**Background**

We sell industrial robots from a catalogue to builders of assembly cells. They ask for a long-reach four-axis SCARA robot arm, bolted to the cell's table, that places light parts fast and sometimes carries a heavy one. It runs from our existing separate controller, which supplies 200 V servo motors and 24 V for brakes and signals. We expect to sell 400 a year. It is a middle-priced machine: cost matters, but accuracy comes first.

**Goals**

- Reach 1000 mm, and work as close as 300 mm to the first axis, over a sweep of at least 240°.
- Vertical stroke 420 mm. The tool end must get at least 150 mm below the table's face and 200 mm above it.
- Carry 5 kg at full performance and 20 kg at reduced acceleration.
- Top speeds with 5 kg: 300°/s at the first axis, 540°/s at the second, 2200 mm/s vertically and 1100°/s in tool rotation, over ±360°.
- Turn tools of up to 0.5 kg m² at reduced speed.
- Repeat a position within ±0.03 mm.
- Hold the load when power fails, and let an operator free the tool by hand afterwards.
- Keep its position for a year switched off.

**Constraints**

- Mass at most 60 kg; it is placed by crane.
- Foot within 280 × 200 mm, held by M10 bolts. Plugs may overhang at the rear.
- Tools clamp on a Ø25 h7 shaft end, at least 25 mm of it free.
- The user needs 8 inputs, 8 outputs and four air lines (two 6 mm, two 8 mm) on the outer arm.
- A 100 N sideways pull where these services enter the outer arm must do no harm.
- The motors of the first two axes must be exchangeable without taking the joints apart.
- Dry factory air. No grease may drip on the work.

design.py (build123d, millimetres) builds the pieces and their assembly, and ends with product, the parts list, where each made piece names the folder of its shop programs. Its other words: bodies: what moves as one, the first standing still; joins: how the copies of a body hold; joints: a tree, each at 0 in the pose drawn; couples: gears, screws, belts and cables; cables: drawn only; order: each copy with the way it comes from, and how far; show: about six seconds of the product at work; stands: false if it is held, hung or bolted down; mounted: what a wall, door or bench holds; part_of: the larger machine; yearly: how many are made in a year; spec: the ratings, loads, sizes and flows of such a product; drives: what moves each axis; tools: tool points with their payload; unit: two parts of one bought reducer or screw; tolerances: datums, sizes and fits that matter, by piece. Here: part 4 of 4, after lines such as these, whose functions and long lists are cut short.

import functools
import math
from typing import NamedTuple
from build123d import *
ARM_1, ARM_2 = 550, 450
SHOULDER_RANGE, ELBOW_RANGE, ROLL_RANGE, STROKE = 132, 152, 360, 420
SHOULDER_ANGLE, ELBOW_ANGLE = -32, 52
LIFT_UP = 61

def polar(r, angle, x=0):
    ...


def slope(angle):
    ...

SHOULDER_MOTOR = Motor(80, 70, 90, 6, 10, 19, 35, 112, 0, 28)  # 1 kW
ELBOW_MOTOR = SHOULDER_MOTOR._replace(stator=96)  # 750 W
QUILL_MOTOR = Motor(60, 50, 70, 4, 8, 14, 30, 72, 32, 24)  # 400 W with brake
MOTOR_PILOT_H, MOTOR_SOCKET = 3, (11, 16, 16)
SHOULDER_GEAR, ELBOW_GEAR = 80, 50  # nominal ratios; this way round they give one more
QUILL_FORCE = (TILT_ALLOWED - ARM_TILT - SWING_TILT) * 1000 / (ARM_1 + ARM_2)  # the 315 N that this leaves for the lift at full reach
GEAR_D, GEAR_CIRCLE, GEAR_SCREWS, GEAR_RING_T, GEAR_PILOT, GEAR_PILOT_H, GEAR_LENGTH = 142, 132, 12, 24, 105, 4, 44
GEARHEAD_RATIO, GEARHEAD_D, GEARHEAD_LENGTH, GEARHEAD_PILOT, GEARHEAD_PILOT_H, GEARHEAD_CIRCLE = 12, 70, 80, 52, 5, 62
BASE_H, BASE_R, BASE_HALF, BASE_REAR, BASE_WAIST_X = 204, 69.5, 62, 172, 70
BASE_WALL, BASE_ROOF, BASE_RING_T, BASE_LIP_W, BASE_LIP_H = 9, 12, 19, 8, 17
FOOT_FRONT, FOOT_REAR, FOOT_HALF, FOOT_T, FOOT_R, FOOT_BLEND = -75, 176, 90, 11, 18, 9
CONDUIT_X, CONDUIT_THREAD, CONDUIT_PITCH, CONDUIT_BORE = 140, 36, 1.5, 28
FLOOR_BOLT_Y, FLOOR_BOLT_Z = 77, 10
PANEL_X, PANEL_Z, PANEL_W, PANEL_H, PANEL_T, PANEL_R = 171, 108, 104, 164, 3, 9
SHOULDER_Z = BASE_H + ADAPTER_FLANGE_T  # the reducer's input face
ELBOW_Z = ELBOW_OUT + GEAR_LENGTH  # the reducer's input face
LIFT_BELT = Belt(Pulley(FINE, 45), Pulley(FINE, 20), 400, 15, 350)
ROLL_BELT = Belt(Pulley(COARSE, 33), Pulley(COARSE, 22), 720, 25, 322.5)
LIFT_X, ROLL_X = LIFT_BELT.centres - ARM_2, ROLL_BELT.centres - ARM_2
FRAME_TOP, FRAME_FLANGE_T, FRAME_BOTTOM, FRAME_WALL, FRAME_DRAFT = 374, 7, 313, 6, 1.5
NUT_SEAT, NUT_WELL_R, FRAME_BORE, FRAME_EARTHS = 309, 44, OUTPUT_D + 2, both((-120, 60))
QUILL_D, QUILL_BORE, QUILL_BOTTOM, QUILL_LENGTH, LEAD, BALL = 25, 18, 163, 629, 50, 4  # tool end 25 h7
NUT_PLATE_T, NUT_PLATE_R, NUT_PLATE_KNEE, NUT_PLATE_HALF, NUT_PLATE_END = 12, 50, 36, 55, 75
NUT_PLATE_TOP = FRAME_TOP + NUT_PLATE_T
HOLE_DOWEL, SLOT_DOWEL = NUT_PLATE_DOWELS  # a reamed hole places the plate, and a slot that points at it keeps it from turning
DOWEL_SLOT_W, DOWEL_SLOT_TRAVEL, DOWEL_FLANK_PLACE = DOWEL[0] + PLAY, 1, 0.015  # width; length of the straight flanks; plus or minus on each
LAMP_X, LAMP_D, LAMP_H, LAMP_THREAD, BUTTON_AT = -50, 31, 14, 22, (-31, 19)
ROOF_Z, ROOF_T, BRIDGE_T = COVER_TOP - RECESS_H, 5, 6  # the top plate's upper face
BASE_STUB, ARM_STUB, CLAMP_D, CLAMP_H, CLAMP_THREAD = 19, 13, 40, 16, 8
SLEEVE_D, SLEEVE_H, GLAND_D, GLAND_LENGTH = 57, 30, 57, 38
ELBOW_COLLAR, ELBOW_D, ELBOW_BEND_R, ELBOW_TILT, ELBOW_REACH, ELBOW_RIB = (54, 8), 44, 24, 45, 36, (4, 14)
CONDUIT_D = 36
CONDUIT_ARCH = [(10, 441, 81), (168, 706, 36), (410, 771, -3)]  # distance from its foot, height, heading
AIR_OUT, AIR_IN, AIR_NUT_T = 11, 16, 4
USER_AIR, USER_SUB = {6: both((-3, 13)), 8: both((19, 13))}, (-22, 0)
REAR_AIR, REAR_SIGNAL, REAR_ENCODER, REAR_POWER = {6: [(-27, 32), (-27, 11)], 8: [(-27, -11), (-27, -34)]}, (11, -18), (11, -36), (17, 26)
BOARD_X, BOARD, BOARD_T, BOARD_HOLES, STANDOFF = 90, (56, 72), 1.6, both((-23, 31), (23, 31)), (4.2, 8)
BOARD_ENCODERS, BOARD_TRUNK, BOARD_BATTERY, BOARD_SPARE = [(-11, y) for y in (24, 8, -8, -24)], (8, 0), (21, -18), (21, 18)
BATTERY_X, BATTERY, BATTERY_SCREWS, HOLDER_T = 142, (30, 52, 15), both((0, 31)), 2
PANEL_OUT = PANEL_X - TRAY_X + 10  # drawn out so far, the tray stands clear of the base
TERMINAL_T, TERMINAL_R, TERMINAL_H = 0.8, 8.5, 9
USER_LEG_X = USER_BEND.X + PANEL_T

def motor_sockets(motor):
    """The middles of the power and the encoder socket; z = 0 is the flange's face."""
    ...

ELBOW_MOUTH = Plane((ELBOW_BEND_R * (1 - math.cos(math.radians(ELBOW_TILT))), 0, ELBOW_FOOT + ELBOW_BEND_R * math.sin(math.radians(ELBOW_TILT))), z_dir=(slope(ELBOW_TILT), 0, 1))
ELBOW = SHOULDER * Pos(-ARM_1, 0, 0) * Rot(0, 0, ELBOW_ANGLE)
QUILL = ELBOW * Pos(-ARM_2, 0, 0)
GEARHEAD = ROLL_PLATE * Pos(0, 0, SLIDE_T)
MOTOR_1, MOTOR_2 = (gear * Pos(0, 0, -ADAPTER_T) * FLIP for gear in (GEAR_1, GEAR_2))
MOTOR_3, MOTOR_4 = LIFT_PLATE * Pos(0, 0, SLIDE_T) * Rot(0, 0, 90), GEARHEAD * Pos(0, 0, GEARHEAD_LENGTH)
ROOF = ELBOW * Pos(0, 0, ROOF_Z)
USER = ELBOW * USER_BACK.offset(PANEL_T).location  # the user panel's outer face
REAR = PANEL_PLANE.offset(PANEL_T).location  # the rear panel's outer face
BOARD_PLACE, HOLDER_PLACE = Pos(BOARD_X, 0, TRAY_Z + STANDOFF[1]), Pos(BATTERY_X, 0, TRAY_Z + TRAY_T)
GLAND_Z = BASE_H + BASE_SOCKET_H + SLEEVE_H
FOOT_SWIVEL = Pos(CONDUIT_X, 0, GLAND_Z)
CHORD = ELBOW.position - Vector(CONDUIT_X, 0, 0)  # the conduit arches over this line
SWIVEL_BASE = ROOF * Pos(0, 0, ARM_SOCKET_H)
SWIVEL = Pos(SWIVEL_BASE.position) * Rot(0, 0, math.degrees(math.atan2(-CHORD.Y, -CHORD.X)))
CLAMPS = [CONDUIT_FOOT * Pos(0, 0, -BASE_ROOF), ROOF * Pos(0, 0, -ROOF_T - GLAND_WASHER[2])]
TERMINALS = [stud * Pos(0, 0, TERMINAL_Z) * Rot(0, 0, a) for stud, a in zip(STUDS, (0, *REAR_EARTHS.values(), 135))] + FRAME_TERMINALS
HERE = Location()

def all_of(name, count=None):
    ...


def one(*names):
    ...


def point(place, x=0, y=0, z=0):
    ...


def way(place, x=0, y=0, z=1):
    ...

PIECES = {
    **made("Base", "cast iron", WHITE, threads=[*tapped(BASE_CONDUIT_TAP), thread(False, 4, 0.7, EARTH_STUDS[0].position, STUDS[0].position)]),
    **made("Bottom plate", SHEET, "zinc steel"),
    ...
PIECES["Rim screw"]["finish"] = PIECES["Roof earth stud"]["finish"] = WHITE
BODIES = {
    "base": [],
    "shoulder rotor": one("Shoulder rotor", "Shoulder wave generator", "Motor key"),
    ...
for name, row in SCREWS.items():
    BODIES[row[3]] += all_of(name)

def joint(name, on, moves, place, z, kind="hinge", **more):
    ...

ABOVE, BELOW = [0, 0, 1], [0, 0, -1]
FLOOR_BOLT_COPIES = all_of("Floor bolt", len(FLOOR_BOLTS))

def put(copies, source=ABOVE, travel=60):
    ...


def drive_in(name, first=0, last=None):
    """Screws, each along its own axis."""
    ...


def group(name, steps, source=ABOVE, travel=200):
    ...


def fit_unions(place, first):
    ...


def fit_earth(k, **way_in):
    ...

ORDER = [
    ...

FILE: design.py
    # The leads' free ends go down through the foot's fittings. The rear panel is wired while it stands behind the base; their loops fold in as it goes home.
    put(one("Base socket")), put(one("Conduit sleeve")), put(one("Foot swivel base", "Foot swivel")),
    {"put": one("Harness clamp"), "path": [[0, 0, -2 * CLAMP_H], [2 * CLAMP_D, 0, 0]]},
    put(one("Bottom plate"), BELOW, 40), *drive_in("Bottom plate screw"),
    *group("rear panel", [
        put(one("Rear panel")), *fit_unions(REAR, 3), put(["Signal socket-2", "Encoder socket-1", "Power socket-1"], way(REAR), 20),
        put(all_of("Jack post", 6)[2:], way(REAR), 20), *drive_in("Power socket screw"),
        *drive_in("Panel earth stud"), *(step for k in (2, 3, 4) for step in fit_earth(k, **{"from": way(REAR, z=-1), "travel": 30})),
        *group("tray", [
            put(one("Board tray")), put(all_of("Standoff", 4), BELOW), put(one("Battery board")), *drive_in("Board screw"),
            put(one("Battery holder")), *drive_in("Battery screw"), put(one("Battery"))], way(REAR, z=-1), 30),
        *drive_in("Tray screw")], way(REAR), PANEL_OUT),
    *drive_in("Rear panel screw"),
    *({"put": FLOOR_BOLT_COPIES[k::2], "path": [[0, 0, 2 * FLOOR_BOLT_Z], [0, side * FOOT_HALF, 0]]} for k, side in enumerate((-1, 1))),
]


# ---------------------------------------------------------------- harness, inside base and cover
INNER_LANE, OUTER_LANE = 39, 50  # beside the roll motor


def station(body, at, heading):
    return [body, [round(v, 2) for v in at], [round(v, 4) for v in heading.normalized()]]


def run(body, corners, d):
    """Straights between the corners, joined by bends of four diameters' radius, or as much as fits."""
    corners = [Vector(*c) for c in corners]
    legs = [b - a for a, b in zip(corners, corners[1:])]
    out = [station(body, corners[0], legs[0])]
    for k, (a, b) in enumerate(zip(legs, legs[1:])):
        room = min(a.length * (0.98 if k == 0 else 0.49), b.length * (0.98 if k == len(legs) - 2 else 0.49))
        reach = min(4 * d * slope(a.get_angle(b) / 2), room)
        out += [station(body, corners[k + 1] - a.normalized() * reach, a), station(body, corners[k + 1] + b.normalized() * reach, b)]
    return [*out, station(body, corners[-1], legs[-1])]


def in_conduit(a=0, b=0):
    """Stations from the base's socket to the arm's, a from the conduit's middle toward the inside of its arch and b sideways."""
    along, up = CHORD.normalized(), Vector(0, 0, 1)

    def at(body, distance, z, angle):
        c, s = polar(1, angle)
        return station(body, Vector(CONDUIT_X, 0, z) + along * distance + (along * s - up * c) * a + up.cross(along) * b, along * c + up * s)

    mouth, top = ELBOW_MOUTH.offset(12).origin, SWIVEL.position.Z
    return [
        at("base", 0, BASE_H - BASE_ROOF - CLAMP_H, 90), at("conduit foot", 0, GLAND_Z + 12, 90), at("conduit foot", 0, GLAND_Z + GLAND_LENGTH, 90),
        *(at("conduit foot", *row) for row in CONDUIT_ARCH[:-1]), at("conduit elbow", *CONDUIT_ARCH[-1]),  # the arch hangs free between the swivels, and rises as they near each other
        at("conduit elbow", CHORD.length - ELBOW_MOUTH.offset(ELBOW_REACH).origin.X, top + ELBOW_MOUTH.offset(ELBOW_REACH).origin.Z, -ELBOW_TILT),
        at("conduit elbow", CHORD.length - mouth.X, top + mouth.Z, -ELBOW_TILT), at("second arm", CHORD.length, top, -90), at("second arm", CHORD.length, CLAMPS[1].position.Z - CLAMP_H, -90)]


def from_panel(x, y, depth):
    """The back of a socket in the rear panel, or a point so far out from it."""
    return lambda out: point(REAR, x, y, -depth - out)


def rise(x, y, height):
    return [point(BOARD_PLACE, x, y, BOARD_T), point(BOARD_PLACE, x, y, height)]


def from_board(x, y):
    return lambda out: point(BOARD_PLACE, x, y, BOARD_T + out)


def motor_socket(place, motor, index, out=0, up=0):
    x, y, z = motor_sockets(motor)[index]
    return point(place, x + out, y, z + up)


def to_elbow_motor(index):
    """Down into the top of its socket."""
    end = motor_socket(MOTOR_2, ELBOW_MOTOR, index, up=MOTOR_SOCKET[2] / 2)
    return lambda side, height: [(*end[:2], height - 30), end]


def to_roll_motor(index):
    """Straight into the face of its socket."""
    return lambda side, height: [point(ELBOW, -60, side, height), *(motor_socket(MOTOR_4, QUILL_MOTOR, index, MOTOR_SOCKET[0] / 2 + out) for out in (30, 0))]


def to_lift_motor(index):
    """Past the roll motor and the user panel's leg, and down into the top of its socket."""
    end = motor_socket(MOTOR_3, QUILL_MOTOR, index, up=MOTOR_SOCKET[2] / 2)
    return lambda side, height: [point(ELBOW, -60, side, height), *(point(ELBOW, x, OUTER_LANE, end[2] + 22) for x in (-170, USER_LEG_X - 10)), (*end[:2], end[2] + 22), end]


def to_user(x, y, depth, level):
    """Round the roll motor and through the gate in the user panel's leg."""
    end, back = Vector(*point(USER, x, y, -depth)), Vector(*way(USER, z=-1))
    past = [point(ELBOW, ROLL_X + along, INNER_LANE if y > 0 else -INNER_LANE, level) for along in (30, -18)]
    return lambda side, height: [point(ELBOW, -60, side, height), *past, tuple(end + back * ((level - end.Z) / back.Z)), tuple(end)]


def to_roof(x, y, depth):
    return lambda side, height: [point(ROOF, x, y, height - ROOF_Z), point(ROOF, x, y, -depth)]


def barrel(index, out=0):
    """The mouth of an earth terminal, or so far out from it."""
    return point(TERMINALS[index], TERMINAL_R, 0, TERMINAL_H + out)


def at_terminal(index):
    return functools.partial(barrel, index)


def to_frame(side, height):
    return [barrel(5, height - FRAME_TOP - TERMINAL_H), barrel(5)]


def to_shoulder_motor(index):
    return lambda out: motor_socket(MOTOR_1, SHOULDER_MOTOR, index, up=-MOTOR_SOCKET[2] / 2 - out)


def looped(d, source, loop, target, body="base"):
    """A loop gives the straight length out of the source, its corners, and the straight length into the target."""
    out, *corners, back = loop
    return run(body, [source(0), source(out), *corners, target(back), target(0)], d)


def link(d, finish, *route):
    return {"d": d, "finish": finish, "through": looped(d, *route)}


def lead(d, finish, source, loop, offset, lane, target):
    """From its socket round a loop in the base, up the conduit at an offset, and along a lane (y, z) under the cover to its target."""
    arch = in_conduit(*offset)
    foot, head = arch[0][1], arch[-1][1]
    low = looped(d, source, loop, lambda below: (*foot[:2], foot[2] - below))
    high = run("second arm", [head, (*head[:2], lane[1]), *target(*lane)], d)
    return {"d": d, "finish": finish, "through": low[:-1] + arch + high[1:]}


POWER, FEEDBACK, SIGNAL, TUBE = "orange rubber", "green rubber", "grey rubber", "#58a8e0 plastic"
PLUS, MINUS, EARTH = "red rubber", "black rubber", "#9ac020 rubber"

# Supply, all from the controller through the rear panel; it holds the fuses. Its two-channel stop circuit cuts the amplifiers and the brake outputs,
# and shorts the windings of shoulder, elbow and lift, which brakes the arms and slows a sinking quill; the roll is stopped by its brake alone.
#   200 V three-phase from the amplifiers, power socket: shoulder 6 A (18 peak), elbow 4.5 A (14), lift and roll 2.6 A (8) each; one cable with earth to each motor
#   24 V 1 A from the brake outputs, power socket: lift and roll brakes 0.3 A each, in their motors' cables; the lamp, 20 mA, shows motor power
#   24 V 1 A from the logic supply, which no stop cuts, power socket: one lead up to the brake button, one back down, and from there a diode
#     into each brake's line; the button frees lift and roll after an emergency stop too, and with the supply dead: a 24 V 1.2 Ah battery
#     at the controller then feeds its line, and diodes keep it from feeding the controller
#   5 V 0.6 A and four serial pairs from the encoder inputs, encoder socket: to the battery board, and from there one cable to each encoder
#   3.6 V 0.3 mA from the battery, through the board: keeps the four encoders' turn counts. A new pack goes into the spare socket before the old one
#     comes out, and the board's capacitor bridges a quarter of an hour. Lost counts are found again at the stops, and at the quill's flat
#   24 V 2 A with 8 inputs and 8 outputs, signal socket 2: to signal socket 1 on the user panel
#   Earth, power socket: to the rear panel; from two more studs there, one lead to the base's stud and one to the second arm's frame;
#     from the frame's second screw one to the top plate's stud. The arm's socket is bonded to that plate by its toothed washer, the base's by its bare thread
#   Air, 6 bar: two 6 mm and two 8 mm tubes from the rear panel to the user panel
# Service loops: with the rear panel drawn out by PANEL_OUT, each lead from it or its board is still 50 mm or more longer than the line between its ends.
CABLES = [
    {"d": CONDUIT_D, "finish": "black plastic", "through": in_conduit()[1:-2]},
    lead(5.5, POWER, from_panel(25, 4, 8), (107, (63, -4, 150), 36), (7.5, -6), (0, 540), to_elbow_motor(0)),
    lead(5.5, POWER, from_panel(17, 4, 8), (96, (132, -19, 52), 32), (1, 3), (18, 542), to_roll_motor(0)),
    lead(5.5, POWER, from_panel(9, 4, 8), (124, (127, 54, 165), 28), (0.5, -9.5), (23, 531), to_lift_motor(0)),
    lead(4, FEEDBACK, from_board(*BOARD_ENCODERS[1]), (21, (59, 54, 158), 26), (10, -1.5), (0, 516), to_elbow_motor(1)),
    lead(4, FEEDBACK, from_board(*BOARD_ENCODERS[2]), (52, (48, -23, 180), 21), (4.5, 9), (-32, 561), to_lift_motor(1)),
    lead(4, FEEDBACK, from_board(*BOARD_ENCODERS[3]), (22, (52, 0, 132), 65), (5.5, -0.5), (8, 533), to_roll_motor(1)),
    lead(5.5, SIGNAL, from_panel(*REAR_SIGNAL, 8), (98, (79, -30, 115), 69), (1, -3), (-38, 537), to_user(*USER_SUB, 8, 514)),
    lead(1.8, PLUS, from_panel(25, 32, 8), (105, (92, 43, 177), 13), (5, -10), (0, 540), to_roof(LAMP_X, -5, 24)),
    lead(1.8, MINUS, from_panel(25, 38, 8), (37, (149, -32, 59), 25), (-11.5, -0.5), (0, 565), to_roof(LAMP_X, 5, 24)),
    lead(1.8, PLUS, from_panel(17, 32, 8), (93, (146, 43, 125), 55), (-4, -10.5), (0, 544), to_roof(BUTTON_AT[0], BUTTON_AT[1] - 2, 16)),
    lead(1.8, MINUS, from_panel(17, 38, 8), (66, (62, -48, 177), 13), (-5.5, 10.5), (0, 563), to_roof(BUTTON_AT[0], BUTTON_AT[1] + 2, 16)),
    lead(2.5, EARTH, at_terminal(1), (86, (51, 45, 162), 10), (12, 2), (0, 517), to_frame),
    lead(8, TUBE, from_panel(*REAR_AIR[8][0], AIR_IN), (100, (85, -54, 167), 37), (-7, 4), (-17, 545), to_user(*USER_AIR[8][0], AIR_IN, 540)),
    lead(8, TUBE, from_panel(*REAR_AIR[8][1], AIR_IN), (92, (78, -50, 131), (137, -45, 108), 61), (-6.5, -5), (39, 548), to_user(*USER_AIR[8][1], AIR_IN, 540)),
    lead(6, TUBE, from_panel(*REAR_AIR[6][0], AIR_IN), (90, (87, 33, 131), 66), (8, 4.5), (-31, 553), to_user(*USER_AIR[6][0], AIR_IN, 526)),
    lead(6, TUBE, from_panel(*REAR_AIR[6][1], AIR_IN), (102, (65, -37, 169), 27), (-1, 9), (-14, 538), to_user(*USER_AIR[6][1], AIR_IN, 526)),
    link(6.5, POWER, from_panel(25, 20, 8), (62, (113, -53, 127), (139, -30, 183), 65), to_shoulder_motor(0)),
    link(4, FEEDBACK, from_board(*BOARD_ENCODERS[0]), (20, (118, 50, 117), 83), to_shoulder_motor(1)),
    {"d": 6, "finish": FEEDBACK, "through": run("base", [*rise(*BOARD_TRUNK, PANEL_Z + REAR_ENCODER[1] - BOARD_PLACE.position.Z), point(REAR, *REAR_ENCODER, -8)], 6)},
    *[{"d": 1.6, "finish": finish, "through": run("base", [*rise(BOARD_BATTERY[0], y, 22), point(BOARD_PLACE, BATTERY_X - BOARD_X - 9, y, 22), point(HOLDER_PLACE, -9, y, HOLDER_T + BATTERY[2])], 1.6)}
      for finish, y in ((PLUS, BOARD_BATTERY[1] + 1), (MINUS, BOARD_BATTERY[1] - 1))],
    link(2.5, EARTH, from_panel(8, 32, 8), (6, (155, -6, 146), 11), at_terminal(2)),
    link(2.5, EARTH, at_terminal(3), (10, (73, -43, 35), (101, -53, 31), 53), at_terminal(0)),
    link(2.5, EARTH, at_terminal(4), (9, point(ELBOW, -55, -15, 565), 30), at_terminal(6), "second arm"),
]

def swing(shoulder):
    before, after = (math.degrees(math.atan2(*polar(ARM_1, SHOULDER_ANGLE + a, CONDUIT_X)[::-1])) for a in (0, shoulder))
    return round(after - before, 1)


def move(shoulder, elbow, lift, roll, seconds):
    swivels = {"foot swivel": swing(shoulder), "top swivel": swing(shoulder) - shoulder - elbow}
    return {"move": {"shoulder": shoulder, "elbow": elbow, "lift": lift, "roll": roll, **swivels}, "seconds": seconds}


SHOULDER_ENDS, ELBOW_ENDS = ([-span - pose, span - pose] for span, pose in ((SHOULDER_RANGE, SHOULDER_ANGLE), (ELBOW_RANGE, ELBOW_ANGLE)))
ARCH_LAG = [round(swing(a) - a) for a in range(SHOULDER_ENDS[0], SHOULDER_ENDS[1] + 1)]

LIFT_RATIO = LIFT_BELT.wheel.teeth / LIFT_BELT.pinion.teeth
ROLL_RATIO = ROLL_BELT.wheel.teeth / ROLL_BELT.pinion.teeth * GEARHEAD_RATIO
NEWTONS_PER_NM = LIFT_RATIO * 2 * math.pi / (LEAD / 1000) * 0.9
LIFT_PEAK, QUILL_KG, DRIVE_KG = 600, 1.2, 8  # N; the quill with its collars; rotor, pulleys and nut, as a mass on the quill


def lift_peak(payload):
    """The controller's limit for the payload that is set. What speeds up the drive itself doesn't reach the quill, and the rest stays within QUILL_FORCE."""
    acceleration = QUILL_FORCE / (payload + QUILL_KG) - 9.81
    return min(LIFT_PEAK, 10 * math.floor((QUILL_FORCE + DRIVE_KG * acceleration) / 10))


product = {
    "name": "Four-axis SCARA robot, 1000 mm reach, 20 kg",
    "yearly": 400,
    "pieces": PIECES,
    "bodies": BODIES,
    "joins": [
        *[[copy, "Board tray-1", "press"] for copy in all_of("Standoff", 4)],  # self-clinching
        *[[copy, "Frame-1", "press"] for copy in all_of("Nut plate dowel", 2)],
        ["Battery-1", "Battery holder-1", "snap"], ["Snap ring-1", "Quill-1", "snap"],
        ["Bumper-1", "Spline nut-1", "glue"], ["Buffer-1", "Screw nut-1", "glue"],
        *[[pad, stop, "glue"] for pad, stop in zip(all_of("Stop pad", 3), all_of("Arm stop") + all_of("Elbow stop"))],
        *[[copy, "Quill-1", "clamp"] for copy in all_of("Top collar", 2)],
    ],

    "joints": [
        joint("shoulder", "base", "first arm", HERE, SHOULDER_Z + GEAR_RING_T / 2, range=SHOULDER_ENDS),
        joint("elbow", "first arm", "second arm", ELBOW, ELBOW_Z - GEAR_RING_T / 2, range=ELBOW_ENDS),
        joint("roll", "second arm", "spline nut", QUILL, NUT_SEAT, range=[-ROLL_RANGE, ROLL_RANGE]),
        joint("lift", "spline nut", "quill", QUILL, NUT_SEAT, "slide", range=[LIFT_UP - STROKE, LIFT_UP]),
        joint("shoulder rotor", "base", "shoulder rotor", MOTOR_1, 10),
        joint("elbow rotor", "second arm", "elbow rotor", MOTOR_2, 10),
        joint("screw nut", "second arm", "screw nut", QUILL, NUT_PLATE_TOP),
        joint("lift rotor", "second arm", "lift rotor", MOTOR_3, 10),
        joint("gearhead", "second arm", "gearhead", GEARHEAD, 10),
        joint("roll rotor", "second arm", "roll rotor", MOTOR_4, 10),
        # Both swivels could turn all round: the conduit leads them, and the arms' ranges end their travel
        joint("foot swivel", "base", "conduit foot", FOOT_SWIVEL, 4, range=[swing(a) for a in SHOULDER_ENDS], holds_by="load"),
        joint("top swivel", "second arm", "conduit elbow", SWIVEL, 4, range=[min(ARCH_LAG) - ELBOW_ENDS[1], max(ARCH_LAG) - ELBOW_ENDS[0]], holds_by="load"),
    ],
    "couples": [
        {"follows": "shoulder rotor", "drive": "shoulder", "ratio": SHOULDER_GEAR + 1, "between": one("Shoulder wave generator", "Shoulder circular spline"), "unit": True},
        {"follows": "elbow rotor", "drive": "elbow", "ratio": -ELBOW_GEAR - 1, "between": one("Elbow wave generator", "Elbow circular spline"), "unit": True},
        # The screw nut also turns once with each turn of the roll, which keeps the quill's height
        {"follows": "screw nut", "drive": "lift", "ratio": -360 / LEAD, "between": one("Screw nut", "Quill"), "unit": True},
        {"follows": "lift rotor", "drive": "screw nut", "between": one("Lift pinion", "Lift pulley"), "belt": "Lift belt-1"},
        {"follows": "gearhead", "drive": "roll", "between": one("Roll pinion", "Roll pulley"), "belt": "Roll belt-1"},
        {"follows": "roll rotor", "drive": "gearhead", "ratio": GEARHEAD_RATIO, "between": one("Gearhead sun", "Gearhead shaft"), "unit": True},
    ],
    # Rated: the motor's torque through its gearing, less losses. Peak: the controller's limit, within what motors, reducers and belts bear.
    # The lift has its full peak up to the rated 5 kg; for the shoulder's bearing it falls to 460 N with 10 kg, 390 with 15 and 350 with 20.
    "drives": [
        {"joint": "shoulder", "by": one("Shoulder motor", "Shoulder rotor"), "rated": round(3.18 * (SHOULDER_GEAR + 1) * 0.7), "peak": 395, "speed": 300},
        {"joint": "elbow", "by": one("Elbow motor", "Elbow rotor"), "rated": round(2.39 * (ELBOW_GEAR + 1) * 0.7), "peak": 250, "speed": 540},
        {"joint": "lift", "by": one("Lift motor", "Lift rotor"), "rated": round(1.27 * NEWTONS_PER_NM), "peak": LIFT_PEAK, "speed": 2200, "brake": True, "with": "roll",
         "peak_by_payload_kg": {str(kg): lift_peak(kg) for kg in (5, 10, 15, 20)}},
        {"joint": "roll", "by": one("Roll motor", "Roll rotor"), "rated": round(1.27 * ROLL_RATIO * 0.9), "peak": 30, "speed": 1100, "brake": True},
    ],
    "tools": [{"on": "Quill-1", "at": point(QUILL, z=QUILL_BOTTOM), "payload_kg": 20}],
    "cables": CABLES,
    "order": ORDER,
    "show": [
        move(0, 0, -150, 0, 0.5), move(0, 0, LIFT_UP, 0, 0.5), move(85, -110, LIFT_UP, 180, 1.3), move(85, -110, -160, 180, 0.6), move(85, -110, LIFT_UP, 180, 0.6),
        move(-45, 40, LIFT_UP, -200, 1.4), move(-45, 40, -160, -90, 0.6), move(0, 0, 0, 0, 0.8),
    ],
    "stands": False,
    "part_of": "assembly cell, on whose table it is bolted",
    "mounted": ["Base-1"],
    # The slot's flanks are measured from the plate's underside, its dowel hole and the nut's seat.
    "tolerances": {"Nut plate": {
        "general": "ISO 2768-mK", "datums": [[HOLE_DOWEL[0], 0, 0], [*HOLE_DOWEL, NUT_PLATE_T / 2], [0, 0, NUT_PLATE_T / 2]],
        "features": [{"at": [SLOT_DOWEL[0] + side * DOWEL_SLOT_W / 2, SLOT_DOWEL[1], NUT_PLATE_T / 2], "place": DOWEL_FLANK_PLACE} for side in (-1, 1)]}},
    "spec": {"grams": 49000, "volts": 200, "loads": [
        {"on": "Quill-1", "newtons": 200, "way": BELOW, "at": point(QUILL, z=QUILL_BOTTOM)},
        {"on": "Arm socket-1", "newtons": 100, "way": way(ELBOW, 0, 1, 0), "at": point(SWIVEL_BASE)}]},
}
